To: design team
Subject: wearable extra bionic arm

Makers, university labs and exhibition teams want a third arm with a five-fingered hand, to hold light things while the wearer's own hands are busy. They also want to see how it works and to alter its wiring without soldering.

**What it must do**
- Be worn on the right upper arm, which measures 85 to 100 mm across.
- Weigh no more than 1.8 kg, battery included.
- Reach at least 400 mm from its elbow to its fingertips.
- Carry 0.2 kg in the hand in any position, and hold it there with the power off.
- Bend at least 80° at the elbow, in no more than 20 s.
- Turn the forearm through at least 50°.
- Bend the wrist 30° and tilt it 15°, each way.
- Close the hand within 2 s, wrap it round a small can, and pinch small objects between thumb and finger.
- Measure no more than 110 mm across the knuckles, thumb aside, so that it reads as a human hand.
- Take an accidental push of 20 N on the hand without breaking.

**How it is used**
- Indoors and dry, for two hours on a charge, moving about ten minutes in each hour.
- From an 11.1 V rechargeable pack.
- Commanded without occupying either natural hand. It must not move when it is switched on.

**Business**
- We expect to build 50 a year. This is a mid-priced product: cost matters, but not ahead of function.
- We have an assembly and electronics bench and a small machine shop. Outside, we can use the usual suppliers of printed, machined, moulded, cast and sheet-metal parts, circuit boards, motors, actuators and standard hardware.

Please come back with a layout, the load cases behind it, and an honest list of what falls short.

---

**What the arm has to carry**

1. **Elbow load.** I budget 0.50 kg for cuff, upper link and elbow drive, 0.35 kg for the forearm, 0.35 kg for the hand and 0.25 kg for the pack. With the forearm level the elbow needs (0.35 × 0.13 + 0.35 × 0.33 + 0.2 × 0.37) × 9.81 = 2.3 N m. I design for 2.6 N m, to cover cables and growth. The pieces add up to 1.57 kg, 0.12 kg over this budget, belt button included. The 2.6 N m leaves room for 0.09 kg more in the hand; forearm and hand are to be weighed.

2. **The push.** 20 N on the hand of a straight arm makes 20 × 0.514 = 10.3 N m about the front edge of the seat on the cuff. The two far screws, 40 mm from that edge, take about 125 N each, on top of some 50 N from the weight of the raised, loaded arm. They go into 8 mm long M4 inserts, 5 mm across, where 175 N makes only 1.4 MPa of shear in the PA12, and two 4 mm dowels take the moment in the seat's plane.

**Muscles that hold without current**

3. **Linear actuators across the joints.** A geared servo at each joint is compact, but ordinary spur gearing runs back when the power goes, so it would need a brake. Small lead-screw actuators hold by themselves, and they show the user how the arm works.

4. **Two at the elbow.** Each gives 80 N and holds 45 N unpowered. Their shortest lever, at 90° of bend, is 32 mm. One would lift 80 × 0.032 = 2.6 N m, with nothing to spare, and hold only 1.4 N m. Two lift 5.1 N m and hold 2.9 N m. The lower pins lie 66 mm from the axis, so 90° uses 91 mm of the 100 mm stroke.

5. **Elbow bearing.** The axle is a stock threaded aluminium spacer, 12 × 70 mm, with an M8 sunk screw in each end. The heads seat in the spacer, so tightening them doesn't squeeze the plastic fork. Two flanged plastic bushes run on it.

**Turning the hand without dragging the wrist drive round**

6. **A shaft between two bones.** The forearm's bones stand still and a 14 mm shaft turns between them. The wrist actuators are anchored on this shaft. On the bones, their lower eyes would be dragged 48 mm round by 60° of twist. Two compact actuators push an 18 mm crank: 2 × 45 N × 15 mm = 1.4 N m, against about 0.45 N m from a bent, loaded hand.

7. **Wrist.** A fork, a cross and two cheeks on the palm make a universal joint. Stacking one drive on another would put an actuator on the moving cross. Instead, two 42 N actuators work in parallel: equal strokes bend the hand and opposite strokes tilt it. On the shortest lever they give 2 × 42 × 0.0267 = 2.2 N m, against (0.35 × 0.085 + 0.2 × 0.135) × 9.81 = 0.56 N m. The price is a shared 50 mm stroke. The front eyes therefore sit 34 mm below the wrist's centre and 4.5 mm ahead of it. At 30° of bend and 15° of tilt together they stand 102.7 to 151.3 mm from the rear eyes, and the actuators reach from 102 to 152 mm. At 35 and 5 mm they would ask for 152.2 mm, and the tilt would end at 14.6°.

**Five digits in a narrow palm**

8. **One actuator per finger.** The cases are 15 mm wide. Four side by side take 60 mm; a second one for each finger would make 120 mm, over the width limit. So a crossed linkage curls the fingertip as the knuckle turns. About 16 mm of stroke at 15 mm/s closes a finger in 1.1 s.

9. **Thumb.** It has the same linkage, on a carrier that a sixth actuator swings through 70°. A keel and a rib carry the palm past the thumb's window.

**Fifty arms, eighteen plastic shapes**

10. **Sintered PA12.** Moulds for eighteen shapes can't be paid back by 50 sets a year, and milling can't hollow the curved bones. Filament printing is weaker across its layers and would need supports. Sintering asks for powder outlets in hollows and about 0.6 mm of end play where parts turn. Bores are drilled 0.1 mm over a turning pin or 0.2 mm over an M3 screw that serves as one, reamed 0.03 mm under a pressed dowel, and reamed to size for bushes and standing axles.

11. **Metal where plastic is too soft.** The twist spindle is turned from free-cutting steel, with a 10 mm journal. Eight identical actuator brackets are cut and bent from 1.5 mm stainless sheet.

12. **Upper link.** It slants 20° away from the wearer's arm. Its stem is a rounded 22 mm square tube with a 17 mm square hollow. At the stem's end the 20 N push gives 8.7 N m, and weight and payload add 2.9 N m. Over about 1000 mm³ that is some 12 MPa, still to be tested; PA12 stands about 45 MPa.

**Wiring that users can change**

13. **Controller on a breadboard**, on the outside of the upper link. The hand has its own controller board, so five cores cross the wrist instead of six five-way ribbons. Leads are tied on both sides of a free loop at the elbow.

14. **Command.** Two muscle electrodes sit under the straps. They count only after two quick presses on a large button on the belt, and the arm starts locked. A button on the breadboard would need a hand, again after five seconds of rest; this one is pressed with the left elbow. A chance bump doesn't enable the arm, and one press stops it. The contact opens when pressed, so a lead that is pulled out stops the arm too.

15. **Supply.** An 11.1 V, 2.6 Ah protected pack rides behind the upper arm. Two 6 V converters feed arm and hand separately, behind one switch. All twelve actuators stalled draw 4.7 A from an empty pack, which can give 6 A.

**Making**
- PA12: sinter, clear the powder, dye black, drill and ream, then set inserts.
- Spindle: turn in one chucking, cross-drill in a jig, blacken.
- Brackets: laser-cut, bend, drill, tumble.
- Liner: cut from foam sheet.
- Boards: three designs in FR4.
- Bought: actuators, spacers, bushes, dowels, screws, straps, pack, breadboard, controller, electrodes and belt button.

**Assembly and service**
1. Build each finger on its mount, then screw it to the palm from below.
2. Fit the thumb, hand board and ribbons, then the cover, and then the wrist actuators' front brackets.
3. Put the shaft into the forearm, pin the fork and its spindle to it, and fit the twist actuators.
4. Bond and screw the elbow block to the bones before its bushes go in, because the bushes' inner ends would bar the way of the screws' washers.
5. Screw the upper link to the cuff, fit the power board and close the tray.
6. Join the elbow, fit its actuators, then the cross, hand and wrist actuators.
7. Tie the leads, fit the pack and the belt button, and set the travel limits.

A finger comes out once the cover and the hand board are off and its two screws are undone.

**Check against the brief**

| Target | Verdict |
|---|---|
| Arm 85 to 100 mm across | Met by the straps, which let out to 370 mm round against 314 mm; comfort to be tested |
| 1.8 kg | Met by estimate, 1.57 kg; to be weighed |
| Reach 400 mm | Met: 236 + 139 + 43 + 40 = 458 mm |
| Carry 0.2 kg | Met by the joints, with 5.1 N m at the elbow's worst angle against 2.6; the grip is to be tested |
| Hold unpowered | To be tested; on paper the elbow holds narrowly, 2.9 against 2.6 N m; what the wrist, twist and digit actuators hold is to be asked of their maker |
| Elbow 80° in 20 s | Angle met, 90°; time met without load, 14 s, and to be tested with the payload, which slows the actuators |
| Forearm 50° | Met, 60° |
| Wrist 30° and 15° | Met singly, 35° and 20°; met together on paper, with 0.7 mm of stroke to spare at each end |
| Hand closes in 2 s | Met, 1.1 s without load |
| Wrap a can | To be tested; without rubber a smooth can may sit askew |
| Pinch | Missed pad to pad; tip to tip is to be tested. The thumb's hinge must be moved and slanted until the pads meet; its new place is to be worked out, together with the palm's window |
| 110 mm across the knuckles | Met, about 91 mm |
| 20 N push | To be tested; the cuff's seat and the upper link hold on paper. At 90° of bend, push and load put (7.4 + 2.3) / (2 × 0.032) = 152 N on each elbow actuator, which runs back at 45 N; whether it survives that, also at the end of its stroke, must be settled before release |
| Two hours | Met on paper: 17% of 4.7 A is 0.8 A, or 3 h before idle current; two hours leave 0.5 A for that, which is to be measured |
| 11.1 V pack | Met |
| Indoors, dry | Met; the breadboard is open |
| Hands free | Met on paper, at the price of one more lead: muscles command the arm and the left elbow enables it; how surely the elbow finds the belt button is to be tested, and so is how far the right hand can work while its own arm's muscles steer |
| Still at switch-on | To be tested; the controller starts locked |
| Rewire without soldering | Met at the breadboard; the circuits on the hand, adapter and power boards are fixed |
| 50 a year | Met, with no moulds |
| Mid-priced | Not costed; the actuators and sintered parts above all are to be priced before release |

One weak spot I can't accept: the elbow lever closes on the fork without a guard, so fingers can be pinched there. A folding guard must keep fingers out of that gap at every angle; its shape is to be worked out round the actuators and leads.

Weak spots I accept: the loaded arm sags by an estimated 7 mm, and the twist has about 2° of play. Two more stay open. The fingertips have some 5 mm of play, and need closer joint fits if that spoils the pinch. Travel limits depend on the controller; what the joints stand when an actuator runs past them is to be worked out.

**Open points, not yet in the model that follows**
- These hold up its release: finger protection at the elbow, the thumb's position, whether the elbow actuators survive the 20 N push, and the prices of the actuators and sintered parts.

design.py (build123d, millimetres) builds the pieces and their assembly, and ends with product, the parts list, where each made piece names the folder of its shop programs. Its other words: bodies: what moves as one, the first standing still; joins: how the copies of a body hold; joints: a tree, each at 0 in the pose drawn; loops: pins that close a linkage; cables: drawn only; order: each copy with the way it comes from, and how far; show: about six seconds of the product at work; stands: false if it is held, hung or bolted down; mounted: what a wall, door or bench holds; yearly: how many are made in a year; spec: the ratings, loads, sizes and flows of such a product; drives: what moves each axis; tools: tool points with their payload. Part 1 of 3:

FILE: design.py
import math

from build123d import *


# In every link x runs toward the fingers, y toward the front (the thumb side) and z outward (the back of the hand).

WORN_AT, WORN_TURN = (0, 0, 327.9), (-15, -50, 151)  # the elbow's centre, and the upper link's attitude
ELBOW, TWIST, TILT, BEND = 45, 30, -5, 8
CURLS = {"index": 3, "middle": 11, "ring": 19, "little": 26, "thumb": 3}

# ---- travel of the axes, from the straight arm and the open hand ----
ELBOW_RANGE, TWIST_RANGE, TILT_RANGE, BEND_RANGE = (0, 90), (12, 72), (-20, 20), (-35, 35)
FINGER_RANGE, THUMB_RANGE, SWING_RANGE = (-5, 75), (0, 70), (-50, 20)

# ---- fits and fasteners ----
PLAY = 0.6  # between printed faces that move
FREE = 0.4  # a printed hole over its screw
RUN = 0.05  # a turned journal under its nominal size
BUSH_PLAY = 0.05  # the bore of a pressed-in bush, E10, over its nominal size
EASY = 0.1  # a drilled hole over the pin or shoulder that turns in it
TIGHT = 0.03  # a reamed hole under the dowel that is pressed into it
LEAD = 0.5  # lead-in chamfer
PILOT = 1.8  # for the 2.2 tapping screws
SUNK_HEAD, SUNK_DEPTH = 2.24, 0.62  # ISO 10642, times d
THREADS = {2.5: 0.45, 3: 0.5, 4: 0.7, 6: 1, 8: 1.25}  # pitch
LOCK_NUTS = {3: (5.5, 2.4, 4), 4: (7, 3.2, 5)}  # ISO 10511: across flats, hexagon, height
WASHER, LARGE_WASHER, WASHER_M4 = (7, 3.2, 0.5), (9, 3.2, 0.8), (9, 4.3, 0.8)  # ISO 7089 and ISO 7093: outside, bore, thick
WASHER_ROOM = 9.6  # the counterbore for an M4 washer
BUTTON_HEADS = {3: (5.7, 1.65, 2), 4: (7.6, 2.2, 2.5)}  # ISO 7380: across, high, key
INSERT, LONG_INSERT = 4, 8  # the length of the M3 and the M4 inserts

# ---- tube actuators (elbow, wrist): origin at the rear eye, pin along z ----
ELBOW_STROKE, WRIST_STROKE, DEAD_LENGTH = 100, 50, 52  # closed, the eyes are stroke + dead length apart
EYE_R, EYE_WIDE, EYE_HOLE = 4.5, 8, 4.25
MOTOR_FROM, MOTOR_TO, MOTOR_WIDE, MOTOR_HIGH = 6.5, 42.5, 15, 18
TUBE, TUBE_WALL, TUBE_CAP, ROD = 12, 0.8, 1.5, 9
ROD_NECK = 7  # from the eye to the metal of the rod

# ---- compact actuators (twist, hand): origin at the rear eye, pin along y ----
COMPACT_CLOSED, COMPACT_STROKE = 42, 20
COMPACT_FROM, COMPACT_TO, COMPACT_WIDE, COMPACT_TOP, COMPACT_BOTTOM = 4.5, 37, 15, 6, -15.5
COMPACT_ROD, COMPACT_EYE_R, COMPACT_HOLE = 5, 3, 3.1
RIBBON, RIBBON_AT = (120, 4.3, 0.3), (COMPACT_TO, -5, -13)  # the same on all eight: long, wide, thick; where it leaves the front face

# ---- stock pivots ----
# Threaded round spacers serve as axles: outside, thread, length, and the length of the sunk screw in each end
ELBOW_AXLE, WRIST_AXLE, THUMB_AXLE, FINGER_AXLE = (12, 8, 70, 16), (10, 6, 32, 12), (6, 4, 50, 10), (5, 2.5, 15, 8)
SPACER_EDGE, SPACER_LEAD = 0.2, 0.3  # the chamfers outside and in the bore
DIGIT_BORE, CARRIER_BORE = FINGER_AXLE[0] + EASY, THUMB_AXLE[0] + EASY  # drilled, where a print turns on such an axle
# A plain round spacer is the sleeve on which a wrist bracket swivels
ALUMINIUM_SPACER_D = 6  # outer diameter
ALUMINIUM_SPACER_BORE = 3.2  # plain bore, or the thread's major diameter
ALUMINIUM_SPACER_L = 10  # length
ALUMINIUM_SPACER_EDGE = 0.2  # edge break outside
ALUMINIUM_SPACER_LEAD = 0.15  # chamfer of the bore
ELBOW_BUSH, PIVOT_BUSH = (14, ELBOW_AXLE[0], 9, 20, 1), (12, WRIST_AXLE[0], 7, 18, 1)  # flanged, plastic: outside, bore, length, flange across and thick
SHOULDER, SHOULDER_HEAD, SHOULDER_THREAD, SHOULDER_NECK = (5, 6), (9, 4), (4, 8), (3, 2)  # shoulder screw 5 x 6, M4: each across and long
SHOULDER_FLOAT = 0.2  # under its head
JOINT_PIN, EYE_PIN = (3, 14), (3, 12)  # ISO 2338 dowels, in a digit's joints and in the hidden eyes of the hand's actuators
EYE_GAP = COMPACT_ROD + PLAY  # between the ears beside such an eye

# ---- U bracket: origin at the pin, which runs along z; the base lies toward -x ----
BRACKET_GAP, BRACKET_HIGH, BRACKET_SHEET, BRACKET_WIDE = 8.4, 9, 1.5, 10
BRACKET_HOLES = (3.2, 4.2)  # in the base, and for the pin
SWIVEL_FLOAT = 0.2  # at each end of a wrist bracket's sleeve
SWIVEL_SEAT = BRACKET_HIGH + SWIVEL_FLOAT  # from the pin to the printed face
SWIVEL_BORE, SWIVEL_LONG = ALUMINIUM_SPACER_D + EASY, ALUMINIUM_SPACER_L - 2 * SWIVEL_FLOAT  # the bore behind that face

# ---- cable ties ----
CABLE_TIE_BUNDLE, HARNESS_BUNDLE = 4, 9  # the diameter that one is drawn round: a cable, or leads and their anchor
CABLE_TIE_W = 2.5  # strap width
CABLE_TIE_T = 1  # strap thickness
CABLE_TIE_HEAD_L = 5  # head length, along the strap
CABLE_TIE_HEAD_W = 4.7  # width over all, across the head or its screw eye
CABLE_TIE_HEAD_H = 3.6  # head height, outward from the bundle
TIE_BAR, TIE_GAP, TIE_SLOT, TIE_POST = (3, 2), 1.5, 3.4, 3  # an anchor: its bar, wide and thick; the slot under it, high and long; the post at each end

# ---- cuff, straps and pack: x along the wearer's arm, angles from z toward the front ----
ARM = Location((-121, -5, -97), (0, 20, 0))  # the wearer's arm, seen from the elbow
ARM_R, CUFF_WALL, LINER = 46, 3.5, 3
CUFF_TOP, CUFF_END, CUFF_BACK, CUFF_FRONT = -150, 45, -42, 42
BAND_FROM, BAND_TIP = 7, 116
CUFF_HOLES, CUFF_HOLE_ANGLE = (-132, -90, -48), -20
STRAPS = {"upper": (-111, 25, -6), "lower": (-8, 20, 0)}  # middle, width, slant
WEBBING, SLOT_BAR, SLOT = 1.2, 7, 4  # thickness; bar and slot in degrees
STRAP_LAP, STRAP_OVERLAP = 80, (84, 230)  # where the sewn lap ends; the hook-and-loop overlap, which lets out for an arm of 370 round
SEAT_Z, SEAT_FROM, SEAT_TO, SEAT_BACK, SEAT_FRONT = -14, -200, -143, -13, 26
SEAT_SCREWS = [(x, y) for x in (-183, -150) for y in (-4, 20)]
SEAT_DOWELS, DOWEL, DOWEL_PROUD = [(-192, 20), (-160, -4)], (4, 12), 5  # they take the moment in the seat's plane
DOWEL_SLOT = (5.2, 4.2)  # the link takes the second one in a slot that points at the first
SEAT_POCKET = ((-192, -148), (3, 13))  # x and y
PACK_FROM, PACK_LONG, PACK_WIDE, PACK_THICK, PACK_R = -122, 126, 56, 26, 6
PACK_FACE = -39  # where the straps lie flat against the pack's bands
PACK_BAND = 22
LINER_FROM, LINER_TO, LINER_HALF = -144, 41, 28
ELECTRODE, PATCH = (20, 13, 3), 45.4  # a muscle sensor; the flat patch for one in the front of a strap
ELECTRODES = {"biceps": ("lower", PATCH), "triceps": ("upper", PACK_FACE + WEBBING)}  # its strap and y: on opposite sides of the arm, off the shell
PACK_PLUGS, PACK_PLUG = {"drives": 14, "charger": -10}, (8, 9)  # across its upper end; across and long
CHARGE_SOCKET, CHARGE_AT = (8, 20), (-168, -46, -4)  # on the pack's second lead: across and long; where it hangs, seen from the pack

# ---- upper link: origin at the elbow ----
CHEEK_R, CHEEK_IN, CHEEK_OUT, YOKE_FROM, YOKE_TO = 13, 31.3, 40, -21, -13.6
STEM, STEM_TO, SHANK_WIDE, SHANK_HIGH, LINK_WALL = 22, -62, 24, 28, 2.5
SHOULDER_X, SHOULDER_R = -232, 14
BOX_FROM, BOX_TO, BOX_BACK, BOX_FRONT, BOX_TOP, BOX_WALL, BOX_FLOOR, BOX_R = -209, -100, SEAT_BACK, (46, 36), 17, 2, 2.5, 7
BEAM_FRONT, BEAM_WALL = 5, 3  # the closed beam along the box's back, which carries the shank to the seat
BAY_FROM, BAY_TO, BAY_FRONT, BAY_PAD = -195, -105, (37, 34.4), -8  # the power board's bay beside it; the top of its floor over the seat
SEAT_HEADS = {"beam": 12.4, "bay": -10}  # where the washers of the seat's screws lie
ANCHOR, MUSCLE_Z = (-204, 62), 16.5  # the upper eyes of the elbow actuators
TRAY_FROM, TRAY_TO, TRAY_BACK, TRAY_FRONT, TRAY_THICK = -196, -98, -16, 38, 3
TRAY_SCREWS, TRAY_TAB = [(-202, -6), (-202, 13), (-95, 3)], 9  # all beside the breadboard
BREADBOARD, BREADBOARD_AT, PITCH = (82, 54, 8.5), (-140, 11), 2.54
CONTROLLER, CONTROLLER_X, CONTROLLER_PINS = (48, 18), -5 * PITCH, 17
BUTTON, BUTTON_AT, BUTTON_COLUMN = (50, 16, 42, 6), (-90, -72, 38), 13.5  # the enable button: its case across and thick, its cap across and high; where it is drawn; the column of its plug
POWER_BOARD, POWER_BOARD_AT = (68, 28), (-140, 19.7, -5)
POWER_HOLES = [(-19.5, -10.5), (30.5, -10.5), (30.5, 10.5), (-30.5, 10.5)]
POWER_SOCKETS = {"pack": (-26, -8.7), "switch": (-24, 7.4), "hand": (-8, -9.5), "arm": (8, -9.5), "controller": (20.5, -9.5), "USB": (29, 0)}
SWITCH_PADS = 4.6  # apart
VH_PITCH, VH_FRONT, VH_LONG, VH_AXIS = 3.96, 7, 21, 4.5  # JST VH, side entry: from its row of pins to the front and the back of the mated plug; the contacts' height over the board
XH_PITCH, XH_PIN, XH_HIGH, PH_PITCH, PH_HIGH = 2.5, 7, 9.8, 2, 8  # JST XH and PH, top entry: pitch, the socket's height, and the mated plug's
SWITCH_AT, SWITCH_CUT = (BOX_FROM, 27, 2), (13, 19.2)  # in the box's upper end: under the wearer's eyes and free hand, clear of the linkage
BOX_PORTS, BOX_PORT, BOX_PORT_Z = {"pack": -191.5, "hand": -174.6, "USB": -166.5, "arm": -158.4}, 4.6, 13.5  # grooves across the beam, over the seat; the tray closes them
LINK_TIE = Location(Plane((-110, BOX_BACK, 9), (0, 0, 1), (0, -1, 0)))  # the anchor of the leads that cross the elbow
USB_SHELL, USB_GRIP, USB_RELIEF, USB_AT = (6.5, 6.85, 1.8), (11, 10.6, 7), 9, (-CONTROLLER[0] / 2 - 2, 0, 5.45)  # micro-B
USB_PINCH = 0.04  # the socket's springs, drawn into the plug
COUPLING, COUPLING_AT = (24, 8, 4), (-226, 10, 52)  # joins an elbow actuator's own lead to its extension
BOARD, WIRE, SUPPLY_WIRE, PLUG_HIGH = 1.6, 1.2, 1.6, 14

# ---- elbow block and forearm: origin at the elbow ----
FOREARM = 236  # to the wrist's centre
BLOCK_R, BLOCK_HALF, BLOCK_END, BLOCK_LOW = 12.5, 30, 11, -16
LEVER_ANGLE, LEVER_EYE, LEVER_END, LEVER_THICK = 45, 65.5, 72, 6
TENONS, TENON, TENON_LONG, BOND = [(-4, 18.5), (-6, -18.3)], (15, 11), 26, 0.1  # tapered, and bedded in epoxy: they take the elbow's moment into the bones
TENON_SCREW_SEAT, BONE_SOLID = 9.6, 50  # a screw draws each onto its insert; the bones are solid so far
RADIUS_BONE = [(11, -5, 19, 11), (40, -0.5, 16.5, 11), (70, 6.5, 14, 10.8), (100, 14, 11.5, 10.3), (135, 16.5, 9, 10), (170, 15.5, 7.5, 9.2), (204, 13.2, 7.6, 7.6)]  # x, y, z, radius
ULNA_BONE = [(11, -5, -19, 11), (40, -8, -17.5, 10.5), (70, -11, -15.5, 10.3), (100, -13, -14, 10.3), (135, -14, -13, 10.3), (170, -14, -11.5, 9.5), (204, -13.2, -7.6, 7.6)]
BONE_WALL = 2.5
TIE_FROM, TIE_TO = 28, 44  # the band that ties the bones
ADAPTER, ADAPTER_HOLES, ADAPTER_SOCKET = (28, 20), [(-11, -7), (-11, 7)], -5.3
ADAPTER_SEATS = [Location((13, -23.4, 3), (82, 0, 0)), Location((13, -23.8, -18.5), (100, 0, 0))]
TONGUE_TOP, TONGUE_SOLE, TONGUE_TIE, TONGUE_NECK = -2, -5.5, -19, 4  # under an adapter; its lead is tied to a neck behind it
ULNA_TIE = Location((57, -9.7, -6), (0, 0, -20))  # the anchor of the wrist's leads and the hand's cable

# ---- twist: origin at the wrist's centre, turned with the shaft ----
SHAFT, SHAFT_FROM, SHAFT_TO = 14, -144, -34
SHAFT_RELIEF = 10  # from the bridge, the radius is hollowed so far for the shaft
BRIDGE_THICK, BRIDGE_HIGH = SHOULDER[1] - SHOULDER_FLOAT - PLAY / 2, 16
COLLAR_FROM, COLLAR_TO, COLLAR_WIDE, COLLAR_HIGH = -33.5, -25.5, 48, 26
CRANK_X, CRANK_R, CRANK_ANGLE, TWIST_PITCH = -131.5, 18, 78, 15.6
TWIST_ANCHOR = (-52, 17)
HORN_EYE, HORN_THICK, HORN_ROOT = (-123, 30, -35), 10, (5, -18)
SPINDLE_HEAD, SPINDLE_TAIL, TAIL_END, TAIL_PLAY, TAIL_DEPTH = (13, 1.5), 8, -54, 0.02, 25  # the steel spindle between the shaft and the fork
SPINDLE_TIGHT = 0.06  # over its reamed seat in the fork
FORK_PIN, SHAFT_PINS = -20.5, (-39.5, -48.5)  # its cross pins
SCREW_PIN_HOLE = 3.2  # for the M3 screws through the compact actuators' eyes
GUIDE_AT, GUIDE_ROOT, GUIDE_R, GUIDE_HOLE = (-58, -23.5, -14), (-19, -4), 5, 3.4  # a spare eye for a cable tie, on the ulna

# ---- wrist ----
FORK_FROM, FORK_TO, FORK_ROOT, FORK_WIDE, FORK_IN, FORK_OUT = -24, 11, -17, 26, 12.3, 20
CROSS = (20, 31.2, 22)
WRIST_CHEEK_R, WRIST_CHEEK_IN, WRIST_RECESS, WRIST_RECESS_Y = 11, 16, 15, CROSS[1] / 2 + SHOULDER[1] - SHOULDER_FLOAT
RING_FROM, RING_TO, RING_A, RING_B = 22, 27, 28, 24
HEEL, HEEL_BACK, HEEL_FRONT, HEEL_HIGH, HEEL_R = (4.5, -34), 6, 12, 14, 4  # the axis of the swivels; their two blocks, behind and before it; their corners
HEEL_LUG = [(9, -29), (RING_FROM, -17), (RING_TO + 4, -14), (RING_TO + 4, -21), (16, -35)]  # from a block to the ring
SWIVEL_FACE = HORN_EYE[1] - SWIVEL_SEAT  # y of the blocks' and the horns' outer faces

# ---- digits: origin at the knuckle, on which the two side links turn ----
SIDE_LINK, LINK_THICK, LINK_WIDE, LINK_END_R = 43, 2.5, 6.6, 4.3
PHALANX_PIVOT, DRIVE_EYE, DIGIT_ANCHOR = (6, 8), (-1, 19), (-46.5, 12)  # the phalanx's own pivot; the rod's screw on its fin; the actuator's rear eye
TIP_LEVER, TIP_LEVER_ANGLE, TIP_SET = 12, -85, 45  # from the middle joint to the phalanx's pin; how far the tip of an open digit is hooked
DIGIT_HALF, NOSE_HALF, HUB_HALF, LUG_HALF = FINGER_AXLE[2] / 2 + LINK_THICK, (FINGER_AXLE[2] - PLAY) / 2, 3, 3.9
AXLE_BOSS, PIN_BOSS, DRIVE_BOSS = 4.2, 3.2, 4.4  # radii
FIN_BACK, FINGER_CREST, THUMB_CREST = [(-0.5, 23.3), (37.5, 4)], (20, 18.5), (20, 14)  # an arc from the rod's screw to the beak; its middle
FIN_BELLY = [(37.5, 1), (28, -2.5), (26, -8), (15.5, -8), (16.6, -1), (15.5, 3.2), (12, 5), (5, 5.5), (-3.5, 16)]  # on round the knuckle's way
FIN_PLAN = [(-6, 5.6), (6, 5.6), (38, 2.5)]  # x, half the width
PAD_SIDE = [(15.3, -6), (15, -9.3), (20, -11.5), (36, -11.5), (36, -7.4)]
PAD_PLAN = [(15, DIGIT_HALF), (35, DIGIT_HALF), (42, NOSE_HALF), (48, NOSE_HALF)]  # x, half the width: it narrows to its two prongs
NOSE_ROOT, NOSE_SOLE, NOSE_TOP, NOSE_WALL = -8.5, -5, 1, -6.8  # where the nose leaves its frame; the face before the actuator
NOSE_STEP = [(NOSE_ROOT - 3, -1), (NOSE_WALL, -1), (NOSE_WALL, NOSE_TOP), (0, NOSE_TOP), (0, 40)]  # the front of the actuator's bay
MOUNT_SOLE, MOUNT_FLOOR, MOUNT_RIM, MOUNT_SCREWS, MOUNT_POCKET = -13, -7.5, 2, (-14, -23), COMPACT_WIDE / 2 + FREE
MOUNT_BACK = [(-34.5, MOUNT_SOLE), (-44.5, -4), (-50, 9)]  # it rises to the anchor, and the thumb swings under it
MOUNT_PLAN = [(-50.5, EYE_PIN[1] / 2), (-44, 8.85), (-21, DIGIT_HALF), (10, DIGIT_HALF)]  # x, half the width: the fingers converge behind
PEG_AT, PEG, PEG_LONG = (-18.5, 5), 4, 2  # locates a finger in its bed on the palm
TIPS = {"index": 50, "middle": 57, "ring": 57, "little": 50, "thumb": 39}  # from the middle joint
TIP_ROOT = 7.5  # where the oval begins
TIP_ROWS = [(0, 13, 8.5), (0.16, 17, 12), (0.37, 20, 14), (0.58, 20.5, 14), (0.77, 18, 12.5), (0.91, 13, 9), (0.97, 8, 5.5), (1, 2.5, 1.8)]  # share of its length, wide, thick
KNUCKLES = {"index": (137, 23, -12, 0), "middle": (139, 0, -12, -6), "ring": (135, -22.5, -14.5, -12), "little": (126, -43.4, -17, -18)}  # x, y, z, splay

# ---- thumb: z along its swing axis, toward the wrist ----
THUMB = Location((92, 34, -33), (-26, -58, 97))
THUMB_KNUCKLE, CARRIER_SOLE, CARRIER_TOP, CARRIER_FLOOR, ANCHOR_THICK = (28, 15, -10), -16.5, 26.5, 2.7, 8
CARRIER_BAR, CARRIER_EDGE, LUG, LUG_R = 12, 2.5, 5.5, 5.5  # the square bar on the axis, and its corners; the hinge's lugs
CARRIER_PLAN = [(-6, 0), (5, -4), (22.7, 5), (22.7, 22.2), (-11, 22.2), (-23, 12.2), (-23, 4.2), (-13, 4.2)]
CARRIER_KEEL = [(8, CARRIER_SOLE), (17, CARRIER_SOLE - 1.5), (20.5, CARRIER_SOLE - 1.5)]  # under the root of the nose
CARRIER_RAMP, CARRIER_LEAN = -0.5, 4  # the bay's floor ends so high, seen from the knuckle; its rear wall leans back so far for the rocking actuator
CARRIER_SIDE = [(-6, CARRIER_SOLE), *CARRIER_KEEL, (22.7, -14.5), (22.7, 0), (13, 11), (-6, 11), (-20, 5.5), (-22.5, 2), (-20, -3)]
LOWER_ROOT, UPPER_ROOT, STRUT, STRUT_FOOT = (-7, -9.5), (-8, 7), (8, 12), (24.5, 18, -10)  # where the hinge's lugs are held
HINGE_FROM, HINGE_TO = CARRIER_SOLE - PLAY / 2 - LUG, CARRIER_TOP + PLAY / 2 + LUG  # over the lugs
THUMB_WINDOW = [(38, 45), (38, 21), (46, 12), (53, -9), (65, -12), (73, -12), (82, -2.5), (100, -2.5), (106.5, 3.5), (106.5, 26), (105, 28), (105, 45)]
SWING_Z, SWING_R, SWING_ANGLE, SWING_ANCHOR, SWING_ROOT = CARRIER_TOP - COMPACT_WIDE / 2, 14, 103, (-51, 13), (-58, 18)

# ---- palm and cover: origin at the wrist's centre ----
PALM_ROWS = [(26, -26, 26, -24, 21), (50, -29, 27, -30, 16), (80, -40.5, 30, -36, 8), (134, -59.2, 35, -36, 7)]  # x, y from, y to, sole, corner
PALM_WALL, PALM_FLOOR = 3.5, -25  # the top of the solid floor under the fingers
PALM_RIM = [(20, -6), (42, -13), (64, -13), (80, -10), (106, -10), (120, PALM_FLOOR), (140, PALM_FLOOR)]  # x, z of the wall beside the little finger
KEEL_FROM, KEEL_TO, KEEL_TOP = 48, 85, -19  # the thick floor beside the thumb's window
SPINE_Y, SPINE_THICK, SPINE_TOP = -17.5, 4, [(RING_TO - 1, 7), (74, 2), (82, KEEL_TOP)]  # the rib on that keel
HAND_EYE, HAND_CABLE = (44, -24.6, -7), 3.5  # an open eye, into which the cable snaps where it enters the hand
COVER_ROWS = [(27.2, -28, 28, 0, 24, 2), (62, -32, 30, -3, 25, 2.4), (98, -47, 34, -6, 23.5, 3.6), (134, -59, 36.5, -8, 21, 4.6)]  # x, y from, y to, rim, crown, fullness
COVER_WALL = 2
COVER_END = [(132, 40), (131, 15), (127, -4), (121, -24), (110, -62)]
STUD_PITCH, STUD_FIRST, STUD_HIGH, STUD_LEAN = 10.5, 40, (8, 3), 0.85  # half a diagonal; the first row; height at the wrist and at the knuckles
STUD_BLUNT = 0.1  # the share of each point that is taken off
STUD_ROWS = [(-1, 1, 3), (-2, 0, 2), (-1, 1, 3), (-2, 0, 2), (-3, -1, 1, 3), (-2, 0, 2), (-3, -1, 1), (-2, 0, 2)]
COVER_SCREWS, COVER_SEAT = [(31, -13), (31, 13)], 14
HAND_BOARD, HAND_BOARD_AT = (58, 44), (65, -5, 8)
HAND_HOLES, HAND_POST = [(-25, -8), (-25, 18)], (8, -13.3)
HAND_SOCKET = (-3.3, -18.3)  # under the board's open edge
RIBBON_SOCKETS = {"index": (24, 15, 0), "middle": (24, 2, 0), "ring": (24, -11, 0), "little": (14.8, -17, -90), "thumb": (-14, 17, 90), "swing": (0, 17, 90)}  # on top: x, y and the way they face
CAPACITOR, CAPACITOR_PITCH, CAPACITOR_AT = (6.3, 11), 2.5, (-19, -18.5)


# ======== plane geometry ========

def polar(r, angle, centre=(0, 0)):
    return centre[0] + r * math.cos(math.radians(angle)), centre[1] + r * math.sin(math.radians(angle))


def bearing(a, b):
    return math.degrees(math.atan2(b[1] - a[1], b[0] - a[0]))


TIP_PIN = polar(TIP_LEVER, TIP_LEVER_ANGLE, (SIDE_LINK, 0))  # on the phalanx
TIP_DRIVE = polar(TIP_LEVER, TIP_LEVER_ANGLE + TIP_SET)  # the same pin, on the tip
CRANK_PIN = polar(CRANK_R, CRANK_ANGLE)
SWING_PIN = polar(SWING_R, SWING_ANGLE)
HARNESS_CENTRE = HARNESS_BUNDLE / 2 - TIE_BAR[1] - 0.3  # over the bar
BRIDGE_TO = SHAFT_FROM - PLAY / 2
BRIDGE_FROM = BRIDGE_TO - BRIDGE_THICK
TENON_FLOOR = BLOCK_END + TENON_LONG
WRIST = Location((FOREARM, 0, 0), (TWIST, 0, 0))  # seen from the elbow


def four_bar(curl):
    """Of a digit whose side links are turned so far: the middle joint, the pin in the tip's lever, and how far the phalanx has turned."""
    joint = polar(SIDE_LINK, -curl)
    span, reach = math.dist(joint, PHALANX_PIVOT), math.dist(PHALANX_PIVOT, TIP_PIN)
    opening = math.degrees(math.acos((span ** 2 + TIP_LEVER ** 2 - reach ** 2) / (2 * span * TIP_LEVER)))
    pin = polar(TIP_LEVER, bearing(joint, PHALANX_PIVOT) + opening, joint)
    return joint, pin, bearing(PHALANX_PIVOT, TIP_PIN) - bearing(PHALANX_PIVOT, pin)


def axle_heads(sizes):
    """From the middle of an axle to the tops of its screws, whose cones seat in its ends."""
    _, d, long, _ = sizes
    return long / 2 - SPACER_LEAD + SUNK_DEPTH * d


def knuckle(finger):
    x, y, z, splay = KNUCKLES[finger]
    return Location((x, y, z), (0, 0, splay))


def cover_point(x, across):
    """A point of the cover's outer face, so many millimetres round from the line y = 0."""
    a, b = next((a, b) for a, b in zip(COVER_ROWS, COVER_ROWS[1:]) if x <= b[0])
    row = [p + (q - p) * (x - a[0]) / (b[0] - a[0]) for p, q in zip(a, b)]
    line = arch_points(row, 0, 200)
    k, run = min(range(len(line)), key=lambda i: abs(line[i][0])), 0
    while run < abs(across) and 0 < k < len(line) - 1:
        step = -1 if across > 0 else 1
        run, k = run + math.dist(line[k], line[k + step]), k + step
    return Vector(x, *line[k])


def arch_points(row, wall, count):
    _, y0, y1, rim, crown, fullness = row
    points = []
    for k in range(count + 1):
        c, s = polar(1, 180 * k / count)
        r = (abs(c) ** fullness + abs(s) ** fullness) ** (-1 / fullness)
        points.append(((y0 + y1) / 2 + ((y1 - y0) / 2 - wall) * r * c, rim + (crown - rim - wall) * r * s))
    return points


# ======== features that many pieces share ========

X, Y, Z = Vector(1, 0, 0), Vector(0, 1, 0), Vector(0, 0, 1)
UP = (Align.CENTER, Align.CENTER, Align.MIN)
DOWN = (Align.CENTER, Align.CENTER, Align.MAX)


def aim(at, way, side=None):
    """A place whose z points along way."""
    return Location(Plane(origin=at, x_dir=side, z_dir=way))


def spot(place, *point):
    return (place * Location(point)).position


def heading(place, way):
    return spot(place, *way) - place.position


def block(x, y, z, mode=Mode.ADD, on=Location()):
    """A box between two values of each of x, y and z."""
    with Locations(on * Pos(sum(x) / 2, sum(y) / 2, sum(z) / 2)):
        Box(abs(x[1] - x[0]), abs(y[1] - y[0]), abs(z[1] - z[0]), mode=mode)


def boss(at, way, d, length, mode=Mode.ADD):
    with Locations(aim(at, way)):
        Cylinder(d / 2, length, align=UP, mode=mode)


def bore(at, way, d, depth, lead=0):
    boss(at, way, d, depth, Mode.SUBTRACT)
    if lead:
        with Locations(aim(at, way)):
            Cone(d / 2 + lead, d / 2, lead, align=UP, mode=Mode.SUBTRACT)


def countersink(at, way, d):
    with Locations(aim(at, way)):
        Cone(SUNK_HEAD * d / 2, d / 2, SUNK_DEPTH * d, align=UP, mode=Mode.SUBTRACT)


def insert_seat(at, way, d, depth=None):
    bore(at, way, d + 1, depth or INSERT + 1.5, 0.3)


def tie_anchor(place):
    """A bar on two posts, along the y of place, under which a cable tie passes."""
    (wide, thick), end = TIE_BAR, TIE_SLOT / 2 + TIE_POST
    block((-wide / 2, wide / 2), (-end, end), (TIE_GAP, TIE_GAP + thick), on=place)
    for s in (1, -1):
        block((-wide / 2 - 1, wide / 2 + 1), (s * TIE_SLOT / 2, s * end), (-2, TIE_GAP + thick), on=place)


def hexagon(flats):
    with BuildSketch(mode=Mode.PRIVATE) as section:
        RegularPolygon(flats / 2, 6, major_radius=False)
    return section.sketch


def socket(at, way, flats, depth, side=None):
    extrude(aim(at, way, side) * hexagon(flats), depth, mode=Mode.SUBTRACT)


def axle_seat(at, way, sizes, span):
    """Through both cheeks of a fork, with a countersink on each side; at is the fork's middle."""
    hole, d, _, _ = sizes
    bore(Vector(at) - way * span / 2, way, hole, span)
    for s in (1, -1):
        head = Vector(at) + way * s * axle_heads(sizes)
        countersink(head, -way * s, d)
        bore(head, way * s, SUNK_HEAD * d, span / 2 - axle_heads(sizes))


def through(at, d, half, lead=0.3):
    """Across a digit at a point of its side view, between two faces that lie half from its middle."""
    for s in (1, -1):
        bore((at[0], s * half, at[1]), -s * Y, d, half, lead)


def flare(at, way, across, gap, high):
    """The lead-in of a fork: at is the middle of its mouth, and way points into it."""
    with BuildSketch(Plane(at, way, way.cross(across)), mode=Mode.PRIVATE) as wedge:
        outline((0, -gap / 2 - LEAD), (0, gap / 2 + LEAD), (3 * LEAD, gap / 2), (3 * LEAD, -gap / 2))
    extrude(wedge.sketch, high / 2, both=True, mode=Mode.SUBTRACT)


def web(a, ra, b, rb):
    """In a sketch: two circles and what lies between their tangents."""
    along, spread = bearing(a, b), math.degrees(math.acos((ra - rb) / math.dist(a, b)))
    Polygon(polar(ra, along - spread, a), polar(rb, along - spread, b), polar(rb, along + spread, b), polar(ra, along + spread, a), align=None)
    for centre, r in ((a, ra), (b, rb)):
        with Locations(centre):
            Circle(r)


def outline(*points, mode=Mode.ADD):
    """In a sketch: a polygon, whichever way round its corners are given."""
    area = sum(a[0] * b[1] - a[1] * b[0] for a, b in zip(points, points[1:] + points[:1]))
    Polygon(*(points if area > 0 else points[::-1]), align=None, mode=mode)


def both_sides(side, more=0):
    """In a sketch: an outline that is given by x and half its width."""
    outline(*[(x, y + more) for x, y in side], *[(x, -y - more) for x, y in side[::-1]])


def sector(r0, r1, start, end, mode=Mode.ADD):
    """In a sketch across the wearer's arm: part of a ring, between two angles from z toward the front."""
    with BuildLine(mode=Mode.PRIVATE) as rim:
        inner = CenterArc((0, 0), r0, 90 - end, end - start)
        outer = CenterArc((0, 0), r1, 90 - end, end - start)
        Line(inner @ 0, outer @ 0)
        Line(inner @ 1, outer @ 1)
    make_face(rim.edges(), mode=mode)


def strap_slab(which, more=0):
    """The room between a strap's two edges."""
    middle, wide, slant = STRAPS[which]
    return Solid.make_box(wide + 2 * more, 200, 200).moved(Location((middle, 0, 0), (0, slant, 0)) * Pos(-wide / 2 - more, -100, -100))


# ======== cuff, straps and pack ========

def electrode_seat(muscle):
    """On the wearer's arm, with z toward the skin."""
    which, y = ELECTRODES[muscle]
    return aim((STRAPS[which][0], y, 0), -Y * y, X)


def make_cuff():
    outside = ARM_R + CUFF_WALL
    with BuildPart() as shell:
        with BuildSketch(Plane.YZ.offset(CUFF_TOP)):
            sector(ARM_R, outside, CUFF_BACK, CUFF_FRONT)
        extrude(amount=BAND_FROM - CUFF_TOP)
        with BuildSketch(Plane.YZ.offset(BAND_FROM)):
            sector(ARM_R, outside, CUFF_BACK, BAND_TIP)
        extrude(amount=CUFF_END - BAND_FROM)
        corners = [e for e in shell.edges().filter_by(GeomType.LINE) if abs(e.length - CUFF_WALL) < 0.01]
        fillet([e for e in corners if e.center().Z < 0 or abs(e.center().X - BAND_FROM) > 1], 7)
        with BuildSketch(Plane.YZ.offset(CUFF_TOP), mode=Mode.PRIVATE) as slots:
            sector(ARM_R - 2, outside + 2, CUFF_FRONT - SLOT_BAR - SLOT, CUFF_FRONT - SLOT_BAR)
            sector(ARM_R - 2, outside + 2, CUFF_BACK + SLOT_BAR, CUFF_BACK + SLOT_BAR + SLOT)
        long_slots = extrude(slots.sketch, CUFF_END - CUFF_TOP, dir=X, mode=Mode.PRIVATE)
        for which in STRAPS:
            add(long_slots & strap_slab(which, 0.6), mode=Mode.SUBTRACT)
        for x in CUFF_HOLES:
            bore((x, 0, 0), (0, *polar(1, 90 - CUFF_HOLE_ANGLE)), 3.5, outside + 1)
    with BuildPart() as cuff:
        with BuildSketch(Plane.XZ.offset(-SEAT_FRONT)):  # the wedge that the upper link sits on
            outline((SEAT_FROM, SEAT_Z), (SEAT_TO, SEAT_Z), (-121, -61), (SEAT_FROM, -34))
        extrude(amount=SEAT_FRONT - SEAT_BACK)
        block(*SEAT_POCKET, (SEAT_Z, -60), Mode.SUBTRACT)
        bore(spot(ARM, CUFF_TOP, 0, 0), heading(ARM, X), 2 * ARM_R + 2, CUFF_END - CUFF_TOP)
        add(shell.part.moved(ARM))
        for x, y in SEAT_SCREWS:  # the inserts lie flush, so that the link bears on them
            insert_seat((x, y, SEAT_Z), -Z, 4, LONG_INSERT + 1.2)
        for x, y in SEAT_DOWELS:
            bore((x, y, SEAT_Z), -Z, DOWEL[0] - TIGHT, DOWEL[1] - DOWEL_PROUD + 2, 0.3)
    return cuff.part


def make_liner():
    with BuildPart() as liner:
        with BuildSketch(Plane.YZ.offset(LINER_FROM)):
            sector(ARM_R - LINER, ARM_R, -LINER_HALF, LINER_HALF)
        extrude(amount=LINER_TO - LINER_FROM)
    return liner.part


def make_electrode():
    long, wide, thick = ELECTRODE
    with BuildPart() as sensor:
        Box(long, wide, thick, align=UP)
        fillet(sensor.edges().filter_by(Axis.Z), 3)
        with Locations((0, 0, thick)):
            with GridLocations(7, 1, 3, 1):  # the contacts
                Box(3, wide - 3, 0.6, align=UP)
    return sensor.part


def strap(which):
    """Two halves, each sewn round a bar of the cuff; they close by hook and loop on the inner side of the arm."""
    outside = ARM_R + CUFF_WALL
    with BuildPart() as webbing:
        with BuildSketch(Plane.YZ.offset(CUFF_TOP)):
            sector(ARM_R, ARM_R + WEBBING, CUFF_FRONT + 1, 360 + CUFF_BACK - 1)
            with Locations((PACK_FACE - 10, 0)):
                Rectangle(20, 60, mode=Mode.SUBTRACT)
            with Locations((PACK_FACE + WEBBING / 2, 0)):
                Rectangle(WEBBING, 2 * math.sqrt((ARM_R + WEBBING) ** 2 - PACK_FACE ** 2))
            for start, end in ((CUFF_FRONT + 1, STRAP_LAP), STRAP_OVERLAP):
                sector(ARM_R, ARM_R + 2 * WEBBING, start, end)
            sector(ARM_R - WEBBING, ARM_R + WEBBING / 2, 305, 360 + CUFF_BACK - 1)  # the sewn lap at the back
            outline((PACK_FACE + WEBBING / 2, 9), (PACK_FACE + 2 * WEBBING, 9), (PACK_FACE + 2 * WEBBING, 27), (PACK_FACE + WEBBING / 2, 26.5))
            with Locations((PATCH + WEBBING / 2, 0)):
                Rectangle(WEBBING, ELECTRODE[1] + 1)
            for start, end in ((CUFF_FRONT - SLOT_BAR, CUFF_FRONT), (CUFF_BACK, CUFF_BACK + SLOT_BAR)):
                sector(ARM_R - WEBBING, outside + WEBBING, start - 1.6, end + 1.6)
                sector(ARM_R - 0.05, outside + 0.05, start - 0.1, end + 0.1, Mode.SUBTRACT)
        extrude(amount=CUFF_END - CUFF_TOP, dir=X)
        add(strap_slab(which), mode=Mode.INTERSECT)
    return webbing.part


def make_upper_strap():
    return strap("upper")


def make_lower_strap():
    return strap("lower")


def make_pack():
    with BuildPart() as pack:
        with BuildSketch(Plane.YZ):
            RectangleRounded(PACK_THICK, PACK_WIDE, PACK_R)
        extrude(amount=PACK_LONG)
        chamfer(pack.faces().filter_by(Axis.X).edges(), 1.5)
        with BuildSketch(Plane.XZ):  # the seam between the halves of its case
            with Locations((PACK_LONG / 2, 0)):
                Rectangle(PACK_LONG + 2, PACK_WIDE + 2)
                Rectangle(PACK_LONG - 1, PACK_WIDE - 1, mode=Mode.SUBTRACT)
        extrude(amount=0.4, both=True, mode=Mode.SUBTRACT)
        for z in PACK_PLUGS.values():  # the bushes of its two leads
            boss((1, 0, z), -X, PACK_PLUG[0], PACK_PLUG[1] + 1)
    return pack.part


def make_charge_socket():
    d, long = CHARGE_SOCKET
    with BuildPart() as jack:
        Cylinder(d / 2, long, align=UP)
        chamfer(jack.edges().group_by(Axis.Z)[0], 4, 1.8, reference=jack.faces().filter_by(GeomType.CYLINDER)[0])
        bore((0, 0, long), -Z, 5.6, 9)
        boss((0, 0, long - 9), Z, 2.1, 8)
    return jack.part


def make_pack_band():
    with BuildPart() as band:
        with BuildSketch(Plane.YZ):
            RectangleRounded(PACK_THICK + 2 * WEBBING, PACK_WIDE + 2 * WEBBING, PACK_R + WEBBING)
            RectangleRounded(PACK_THICK, PACK_WIDE, PACK_R, mode=Mode.SUBTRACT)
        extrude(amount=PACK_BAND / 2, both=True)
    return band.part


# ======== upper link ========

def box_body(ends, back, front, sole, r):
    """The box for the power board, or its bay: it narrows toward the elbow, and is rounded along its front edge."""
    with BuildPart(mode=Mode.PRIVATE) as body:
        with BuildSketch(Plane.XY.offset(sole)) as plan:
            outline((ends[0], back), (ends[1], back), (ends[1], front[1]), (ends[0], front[0]))
        extrude(amount=BOX_TOP - sole)
        fillet(body.edges().group_by(Axis.Z)[0].sort_by(Axis.Y)[-1], r)
    return body.part


def seat_head(y):
    return SEAT_HEADS["beam" if y < BEAM_FRONT else "bay"]


def make_upper_link():
    anchor_face, floor = ANCHOR[1] - BRACKET_HIGH, SEAT_Z + BOX_FLOOR
    with BuildPart() as link:
        with BuildSketch(Plane.XZ) as yoke:  # the elbow's fork
            with Locations(((YOKE_FROM + CHEEK_R) / 2, 0)):
                Rectangle(CHEEK_R - YOKE_FROM, 2 * CHEEK_OUT)
            chamfer(yoke.vertices().group_by(Axis.X)[0], 6)
            with Locations((YOKE_TO, 0)):
                Rectangle(40, 2 * CHEEK_IN, align=(Align.MIN, Align.CENTER), mode=Mode.SUBTRACT)
            outline((YOKE_FROM, -22), (YOKE_FROM, 22), (YOKE_FROM - 10, 9), (YOKE_FROM - 10, -9))
        extrude(amount=CHEEK_R, both=True)
        with BuildSketch():
            web((0, 0), CHEEK_R - 0.1, (-30, 0), 9)
        extrude(amount=CHEEK_OUT + 1, both=True, mode=Mode.INTERSECT)
        with BuildSketch(Plane.YZ.offset(YOKE_FROM + 1)):
            RectangleRounded(STEM, STEM, 5)
        extrude(amount=STEM_TO - YOKE_FROM - 1)
        with BuildSketch(Plane.YZ.offset(STEM_TO)):
            RectangleRounded(SHANK_WIDE, SHANK_HIGH, 5)
        extrude(amount=BOX_TO - STEM_TO)
        add(box_body((BOX_FROM, BOX_TO), BOX_BACK, BOX_FRONT, SEAT_Z, BOX_R))
        with BuildSketch(Plane.XY.offset(SEAT_Z)):  # the round head that lies on the cuff
            web((SHOULDER_X, 6), SHOULDER_R, (BOX_FROM + 4, 4), SHOULDER_R)
        extrude(amount=SHANK_HIGH)
        fillet(link.faces().filter_by(Axis.Z).filter_by_position(Axis.Z, 13.9, 14.1).sort_by(Axis.X)[0].edges().filter_by(GeomType.CIRCLE).sort_by(Axis.X)[0], 6)
        with BuildSketch(Plane.YZ.offset(ANCHOR[0])):  # the anchor of the elbow actuators
            outline((32, SEAT_Z + 1), (45, -22), (anchor_face, -22), (anchor_face, 22), (45, 22), (32, BOX_TOP - 1))
        extrude(amount=BRACKET_WIDE / 2, both=True)
        bore(spot(ARM, CUFF_TOP - 20, 0, 0), heading(ARM, X), 2 * (ARM_R + CUFF_WALL + 1.8), 80)
        add(box_body((BAY_FROM, BAY_TO), BEAM_FRONT, BAY_FRONT, floor, BOX_R - BOX_WALL), mode=Mode.SUBTRACT)
        block((BAY_FROM, SEAT_TO + 2), (BEAM_FRONT, SEAT_FRONT + 1), (floor, BAY_PAD))
        with BuildSketch(Plane.YZ.offset(YOKE_FROM - 12)):  # the shank is hollow
            RectangleRounded(STEM - 2 * LINK_WALL, STEM - 2 * LINK_WALL, 3)
        extrude(amount=BOX_TO - YOKE_FROM + 13, mode=Mode.SUBTRACT)
        with BuildSketch(Plane.YZ.offset(BAY_TO)):  # and so is the beam, as far as the seat
            with Locations(((BOX_BACK + BEAM_FRONT) / 2, (SEAT_Z + BOX_TOP) / 2)):
                RectangleRounded(BEAM_FRONT - BOX_BACK - 2 * BEAM_WALL, BOX_TOP - SEAT_Z - 2 * BEAM_WALL, 3)
        extrude(amount=SEAT_TO + 2 - BAY_TO, mode=Mode.SUBTRACT)
        bore((BOX_TO + 2, -3, 0), -X, 8, 8)  # ways out for the powder
        bore((SEAT_TO + 8, BEAM_FRONT, 3), -Y, 6, BEAM_WALL + 1)
        bore((YOKE_TO, 0, 0), -X, 6, 22)
        block((BOX_FROM + BOX_WALL, BAY_FROM - BOX_WALL), (BOX_BACK + BEAM_WALL, SWITCH_AT[1]), (-6, 7), Mode.SUBTRACT)  # the end of the box is hollow
        boss((*TRAY_SCREWS[-1], BOX_TOP), -Z, TRAY_TAB, BOX_TOP - SHANK_HIGH / 2 + 1)
        tie_anchor(LINK_TIE)
        for x, y in TRAY_SCREWS:
            insert_seat((x, y, BOX_TOP), -Z, 3, 7)
        for x, y in POWER_HOLES:
            at = Vector(POWER_BOARD_AT) + (x, y, 0)
            boss(at, -Z, 6, at.Z - floor + 1)
            bore(at, -Z, PILOT, 6.5, 0.3)
        for x, y in SEAT_SCREWS:
            bore((x, y, SEAT_Z), Z, 4 + FREE, seat_head(y) - SEAT_Z)
            bore((x, y, seat_head(y)), Z, WASHER_ROOM, BOX_TOP - seat_head(y) if y < BEAM_FRONT else BAY_PAD - seat_head(y))
        bore((*SEAT_DOWELS[0], SEAT_Z), Z, DOWEL[0], DOWEL_PROUD + 2.5, LEAD)
        with BuildSketch(Plane.XY.offset(SEAT_Z)):
            with Locations(SEAT_DOWELS[1]):
                SlotOverall(*DOWEL_SLOT, rotation=bearing(*SEAT_DOWELS))
        extrude(amount=DOWEL_PROUD + 1, mode=Mode.SUBTRACT)
        chamfer(link.edges(Select.LAST).group_by(Axis.Z)[0], LEAD)
        for z in (MUSCLE_Z, -MUSCLE_Z):
            insert_seat((ANCHOR[0], anchor_face, z), -Y, 3, 6.5)
        with Locations(aim(SWITCH_AT, X, Y)):  # the switch's panel cut-out, and room for its snap wedges behind
            Box(*SWITCH_CUT, BOX_WALL, align=UP, mode=Mode.SUBTRACT)
            chamfer(link.edges(Select.LAST).group_by(Axis.X)[0], LEAD)
            with Locations((0, 0, BOX_WALL)):
                Box(SWITCH_CUT[0], SWITCH_CUT[1] + 2, BAY_FROM - BOX_FROM, align=UP, mode=Mode.SUBTRACT)
        with BuildSketch(Plane.XZ.offset(-BOX_BACK)):  # made-up leads are laid into these from above
            for x in BOX_PORTS.values():
                web((x, BOX_PORT_Z), BOX_PORT / 2, (x, BOX_TOP + BOX_PORT), BOX_PORT / 2 + LEAD)
        extrude(amount=BOX_BACK - BEAM_FRONT, mode=Mode.SUBTRACT)
        axle_seat((0, 0, 0), Z, ELBOW_AXLE, 2 * CHEEK_OUT)
        flare((CHEEK_R, 0, 0), -X, Z, 2 * CHEEK_IN, 2 * CHEEK_R)
    return link.part

def make_tray():
    with BuildPart() as tray:
        with BuildSketch():
            with Locations(((TRAY_FROM + TRAY_TO) / 2, (TRAY_BACK + TRAY_FRONT) / 2)):
                RectangleRounded(TRAY_TO - TRAY_FROM, TRAY_FRONT - TRAY_BACK, 3)
            with Locations((TRAY_SCREWS[-1][0] - TRAY_TAB / 2, TRAY_SCREWS[-1][1])):
                SlotOverall(2 * TRAY_TAB, TRAY_TAB)
            for x, y in TRAY_SCREWS[:-1]:
                with Locations((x + TRAY_TAB / 2, y)):
                    SlotOverall(2 * TRAY_TAB + 1, TRAY_TAB + 1)
        extrude(amount=TRAY_THICK)
        for x, y in TRAY_SCREWS:
            bore((x, y, 0), Z, 3 + FREE, TRAY_THICK)
            countersink((x, y, TRAY_THICK), -Z, 3)
    return tray.part


def make_breadboard():
    long, wide, high = BREADBOARD
    rows = [s * k * PITCH for s in (1, -1) for k in (1.5, 2.5, 3.5, 4.5, 5.5)]
    rails = [s * k * PITCH for s in (1, -1) for k in (8.5, 9.5)]
    holes = [((k - 14.5) * PITCH, y) for k in range(30) for y in rows + rails if y in rows or k % 6 != 5]
    face = Face(Wire.make_rect(long, wide), [Wire.make_circle(0.44, Plane((x, y, 0))) for x, y in holes])
    with BuildPart() as board:
        extrude(face, high, dir=-Z, clean=False)
        block((-long, long), (-1.2, 1.2), (-2, 1), Mode.SUBTRACT)
        with BuildSketch(Plane.XY.offset(-high)):  # the dovetails by which such boards join
            with Locations(Pos(long / 2, 0), *[Location((x, -wide / 2), -90) for x in (-27, 27)]):
                outline((0, -1.5), (1.5, -2.2), (1.5, 2.2), (0, 1.5))
        extrude(amount=high - 3)
    return board.part


def make_controller():
    long, wide = CONTROLLER
    with BuildPart() as module:
        block((-long / 2, long / 2), (-wide / 2, wide / 2), (2.5, 4.1))
        for y in (3 * PITCH, -3 * PITCH):
            block((-CONTROLLER_PINS * PITCH / 2, CONTROLLER_PINS * PITCH / 2), (y - 1.25, y + 1.25), (0, 2.5))
            with Locations(*[((k - 8) * PITCH, y, 0) for k in range(CONTROLLER_PINS)]):
                Box(0.64, 0.64, 11)
        block((-long / 2 - 1, -long / 2 + 5), (-3.8, 3.8), (4.1, 6.8))  # USB socket
        with Locations(USB_AT):
            Box(*USB_SHELL[:2], USB_SHELL[2] - USB_PINCH, align=(Align.MIN, Align.CENTER, Align.CENTER), mode=Mode.SUBTRACT)
        with Locations(Location((0, 0, 4.1), (0, 0, 45))):
            Box(7, 7, 1, align=UP)
        block((-13, -9), (-2, 2), (4.1, 5.3))
        block((10, 15), (-2.5, 2.5), (4.1, 7))  # reset button
        block((18, 23), (-3.8, 3.8), (4.1, 6.6))
    return module.part


def make_plug():
    with BuildPart() as plug:
        Box(3 * PITCH, PITCH, PLUG_HIGH, align=UP)
        with GridLocations(PITCH, 1, 3, 1):
            Box(0.64, 0.64, 5.5, align=DOWN)
    return plug.part


def make_button():
    """Its lead enters at the origin, along z; the cap faces x, and the belt clip lies behind."""
    case, thick, cap, rise = BUTTON
    with BuildPart() as button:
        boss((-thick / 2, 0, case / 2), X, case, thick)
        fillet(button.edges().filter_by(GeomType.CIRCLE), 2)
        boss((0, 0, case / 2), X, cap, thick / 2 + rise)
        boss((0, 0, 0), Z, 7, 6)  # the lead's sleeve
        block((-thick / 2 - 5, -thick / 2 - 3), (-8, 8), (8, case - 4))
        block((-thick / 2 - 5, -thick / 2 + 1), (-8, 8), (case - 8, case - 4))
    return button.part


def make_usb_plug():
    with BuildPart() as plug:
        Box(*USB_GRIP, align=(Align.MAX, Align.CENTER, Align.CENTER))
        fillet(plug.edges().filter_by(Axis.X), 2)
        Box(*USB_SHELL, align=(Align.MIN, Align.CENTER, Align.CENTER))
        with Locations(aim((-USB_GRIP[0], 0, 0), -X)):
            Cone(3.2, 2.2, USB_RELIEF, align=UP)
    return plug.part


def make_coupling():
    long, wide, thick = COUPLING
    with BuildPart() as pair:
        Box(long, wide, thick)
        chamfer(pair.edges().filter_by(Axis.X), 0.5)
        block((-2, long / 2 - 4), (-wide / 2 - 1, wide / 2 + 1), (-thick / 2 - 1, thick / 2 + 1))  # the socket's shroud
        block((-6, 2), (-1.5, 1.5), (0, thick / 2 + 2))  # the latch
    return pair.part


def bare_board(size, holes):
    with BuildPart() as board:
        with BuildSketch():
            RectangleRounded(*size, 1.5)
            with Locations(*holes):
                Circle(1.2, mode=Mode.SUBTRACT)
        extrude(amount=BOARD)
    return board.part


def make_power_board():
    return bare_board(POWER_BOARD, POWER_HOLES)


def make_adapter_board():
    return bare_board(ADAPTER, ADAPTER_HOLES)


def make_hand_board():
    return bare_board(HAND_BOARD, [*HAND_HOLES, HAND_POST])


def make_capacitor():
    d, long = CAPACITOR
    with BuildPart() as can:
        boss((-long / 2, 0, d / 2), X, d, long)
        fillet(can.edges().filter_by(GeomType.CIRCLE), 0.6)
        for y in (CAPACITOR_PITCH / 2, -CAPACITOR_PITCH / 2):
            block((long / 2 - 1, long / 2 + 2), (y - 0.25, y + 0.25), (d / 2 - 0.25, d / 2 + 0.25))
            block((long / 2 + 1.5, long / 2 + 2), (y - 0.25, y + 0.25), (0, d / 2))
    return can.part


def make_switch():
    with BuildPart() as switch:
        Box(21, 15, 2, align=UP)
        fillet(switch.edges().filter_by(Axis.Z), 1)
        Box(SWITCH_CUT[1] - 0.3, SWITCH_CUT[0] - 0.3, 12.5, align=DOWN)
        with BuildSketch(Plane.XZ):  # snap wedges
            for s in (1, -1):
                outline((s * 9.4, -BOX_WALL), (s * 10.15, -BOX_WALL - 0.4), (s * 9.4, -8))
        extrude(amount=2.9, both=True)
        with BuildSketch(Plane.XZ):  # the rocker, on
            outline((-8, 2), (8, 2), (8, 2.4), (0, 2.6), (-8, 5))
        extrude(amount=5.5, both=True)
        with Locations((0, 0, -12.5), (7, 0, -12.5)):
            Box(0.8, 4.8, 7.5, align=DOWN)
    return switch.part


# ======== elbow block, forearm and twist shaft ========

LEVER = Rot(0, 0, LEVER_ANGLE)  # its x runs along the lever's upper face


def make_elbow_block():
    with BuildPart() as head:
        with BuildSketch() as side:
            Circle(BLOCK_R)
            outline((-BLOCK_R + 1, BLOCK_LOW), (BLOCK_END, BLOCK_LOW), (BLOCK_END, 5), (-BLOCK_R + 1, 0))
            with Locations((BLOCK_END, 0)):
                Rectangle(10, 40, align=(Align.MIN, Align.CENTER), mode=Mode.SUBTRACT)
        extrude(amount=BLOCK_HALF, both=True)
        with BuildSketch(Plane.YZ):  # rounded at the back, to run on into the bones
            with Locations((BLOCK_LOW + 25, 0)):
                RectangleRounded(50, 2 * BLOCK_HALF, 8)
        extrude(amount=20, both=True, mode=Mode.INTERSECT)
        with BuildPart(mode=Mode.PRIVATE) as lever:
            with BuildSketch(Plane(LEVER)):
                outline((0, 0), (LEVER_END - 1, 0), (LEVER_END, -1), (LEVER_END - 1, -LEVER_THICK), (58, -LEVER_THICK), (44, -10), (28, -12), (16, -16), (4, -12))
            extrude(amount=MUSCLE_Z + 8, both=True)
            with BuildSketch(Plane(LEVER * Plane.XZ.location)):
                outline((0, -15), (30, -15), (58, -MUSCLE_Z), (58, MUSCLE_Z), (30, 15), (0, 15))
                for s in (1, -1):
                    web((LEVER_EYE, s * MUSCLE_Z), LEVER_END - LEVER_EYE - 0.2, (34, s * 7), 8)
            extrude(amount=15, both=True, mode=Mode.INTERSECT)
            for rows in (RADIUS_BONE, ULNA_BONE):
                add(bone(rows, -PLAY), mode=Mode.SUBTRACT)
            x, y, z, r = ULNA_BONE[0]
            bore((x, y, z), X, 2 * r + 1.6, 25)  # to slide over the ulna's head
        add(lever.part)
        for z in (MUSCLE_Z, -MUSCLE_Z):
            bore(spot(LEVER, LEVER_EYE, 0, z), heading(LEVER, -Y), 3 + FREE, LEVER_THICK + 1)
        for y, z in TENONS:
            with Locations(aim((BLOCK_END, y, z), X)):
                Cone(TENON[0] / 2, TENON[1] / 2, TENON_LONG, align=UP)
            bore((TENON_SCREW_SEAT, y, z), X, 4 + FREE, TENON_FLOOR - TENON_SCREW_SEAT)
            bore((TENON_SCREW_SEAT, y, z), -X, WASHER_ROOM, 2 * BLOCK_R)
        for s in (1, -1):
            bore((0, 0, s * BLOCK_HALF), -s * Z, ELBOW_BUSH[0], BLOCK_HALF, LEAD)
    return head.part


def bone(rows, wall=0):
    with BuildPart(mode=Mode.PRIVATE) as body:
        for x, y, z, r in rows:
            with BuildSketch(Plane.YZ.offset(x)):
                with Locations((y, z)):
                    Circle(r - wall)
        loft()
    return body.part


def make_forearm():
    along = lambda x: Plane(WRIST * Plane.YZ.offset(x).location)
    with BuildPart() as arm:
        add(bone(RADIUS_BONE))
        add(bone(ULNA_BONE))
        chamfer(arm.faces().filter_by(Axis.X).group_by(Axis.X)[0].edges(), LEAD)  # the seam at the elbow block
        with BuildSketch(Plane.YZ.offset(TIE_FROM)):  # the band behind the bones' heads
            with BuildLine():
                ThreePointArc((-3, 23), (-18, 4), (-15, -19))
                ThreePointArc((-1, 15), (-13, 2), (-10, -15))
                Line((-3, 23), (-1, 15))
                Line((-15, -19), (-10, -15))
            make_face()
        extrude(amount=TIE_TO - TIE_FROM, dir=X)
        for seat in ADAPTER_SEATS:  # a tongue for each adapter board
            block((-ADAPTER[0] / 2, TIE_FROM + 6 - seat.position.X), (-ADAPTER[1] / 2, ADAPTER[1] / 2), (TONGUE_SOLE, TONGUE_TOP), on=seat)
            block((TONGUE_TIE - TIE_SLOT / 2 - TIE_POST, -ADAPTER[0] / 2), (-TONGUE_NECK, TONGUE_NECK), (TONGUE_SOLE, TONGUE_TOP), on=seat)
            for s in (1, -1):
                block((TONGUE_TIE - TIE_SLOT / 2, TONGUE_TIE + TIE_SLOT / 2), (s * TONGUE_NECK / 2, s * TONGUE_NECK), (TONGUE_SOLE, TONGUE_TOP), Mode.SUBTRACT, seat)
            block((TIE_FROM + 1 - seat.position.X, TIE_FROM + 6 - seat.position.X), (-6, 6), (-9, -3), on=seat)
            for x, y in ADAPTER_HOLES:
                boss(spot(seat, x, y, 0), heading(seat, -Z), 5.5, 3)
                bore(spot(seat, x, y, 0), heading(seat, -Z), PILOT, 5.6)
        with BuildSketch(along(BRIDGE_FROM)):  # the bridge that carries the shaft's inner end
            Rectangle(36, BRIDGE_HIGH, rotation=16)
            Circle(BRIDGE_HIGH / 2 + 1)
        extrude(amount=BRIDGE_THICK)
        with BuildSketch(along(COLLAR_FROM)):
            SlotOverall(COLLAR_WIDE, COLLAR_HIGH)
        extrude(amount=COLLAR_TO - COLLAR_FROM)
        inner = TWIST_PITCH / 2 - COMPACT_ROD / 2 - PLAY
        with BuildSketch(along(CRANK_X - 13)):  # the shelf of the twist actuators
            outline((-22, -8), (-40, 2), (-56, 6), (-56, 9.5), (-36, 9), (-22, 2))
        extrude(amount=26)
        with BuildSketch(along(CRANK_X - inner)):
            web(TWIST_ANCHOR, 4, (TWIST_ANCHOR[0], 9), 3.8)
        extrude(amount=2 * inner)
        with BuildSketch(along(GUIDE_AT[0] - 4)):
            web(GUIDE_AT[1:], GUIDE_R, GUIDE_ROOT, GUIDE_R + 1)
        extrude(amount=8)
        for x, tip, r in ((GUIDE_AT[0] - 4, GUIDE_AT[1:], GUIDE_R), (GUIDE_AT[0] - 26, (-20, -7), 3)):  # it blends into the ulna
            with BuildSketch(along(x)):
                web(tip, r, GUIDE_ROOT, r + 1)
        loft()
        tie_anchor(ULNA_TIE)
        for rows in (RADIUS_BONE, ULNA_BONE):  # hollow, with an outlet for the powder at each end
            add(bone(rows[1:-1], BONE_WALL).split(Plane.YZ.offset(BONE_SOLID)), mode=Mode.SUBTRACT)
            for x, y, z, r in (rows[2], rows[-2]):
                bore((x - 4, y, z), heading(WRIST, -Z), 4.5, r + 1)
        across = heading(WRIST, (0, *polar(1, bearing(GUIDE_ROOT, GUIDE_AT[1:]) + 90)))
        bore(spot(WRIST, *GUIDE_AT) - across * (GUIDE_R + 1), across, GUIDE_HOLE, 2 * GUIDE_R + 2)
        bore(spot(WRIST, CRANK_X - 14, *TWIST_ANCHOR), X, SCREW_PIN_HOLE, 28)
        bore(spot(WRIST, BRIDGE_FROM, 0, 0), X, SHOULDER[0] + EASY, BRIDGE_THICK, LEAD)
        bore(spot(WRIST, BRIDGE_FROM, 0, 0), -X, SHOULDER_HEAD[0] + 2, 20)
        bore(spot(WRIST, BRIDGE_TO, 0, 0), X, SHAFT + 2 * PLAY, SHAFT_RELIEF)
        bore(spot(WRIST, COLLAR_TO, 0, 0), -X, PIVOT_BUSH[0], COLLAR_TO - COLLAR_FROM, LEAD)
        for y, z in TENONS:
            with Locations(aim((BLOCK_END, y, z), X)):
                Cone(TENON[0] / 2 + BOND, TENON[1] / 2 + BOND, TENON_LONG, align=UP, mode=Mode.SUBTRACT)
            insert_seat((TENON_FLOOR, y, z), X, 4, LONG_INSERT + 1.5)
    return arm.part
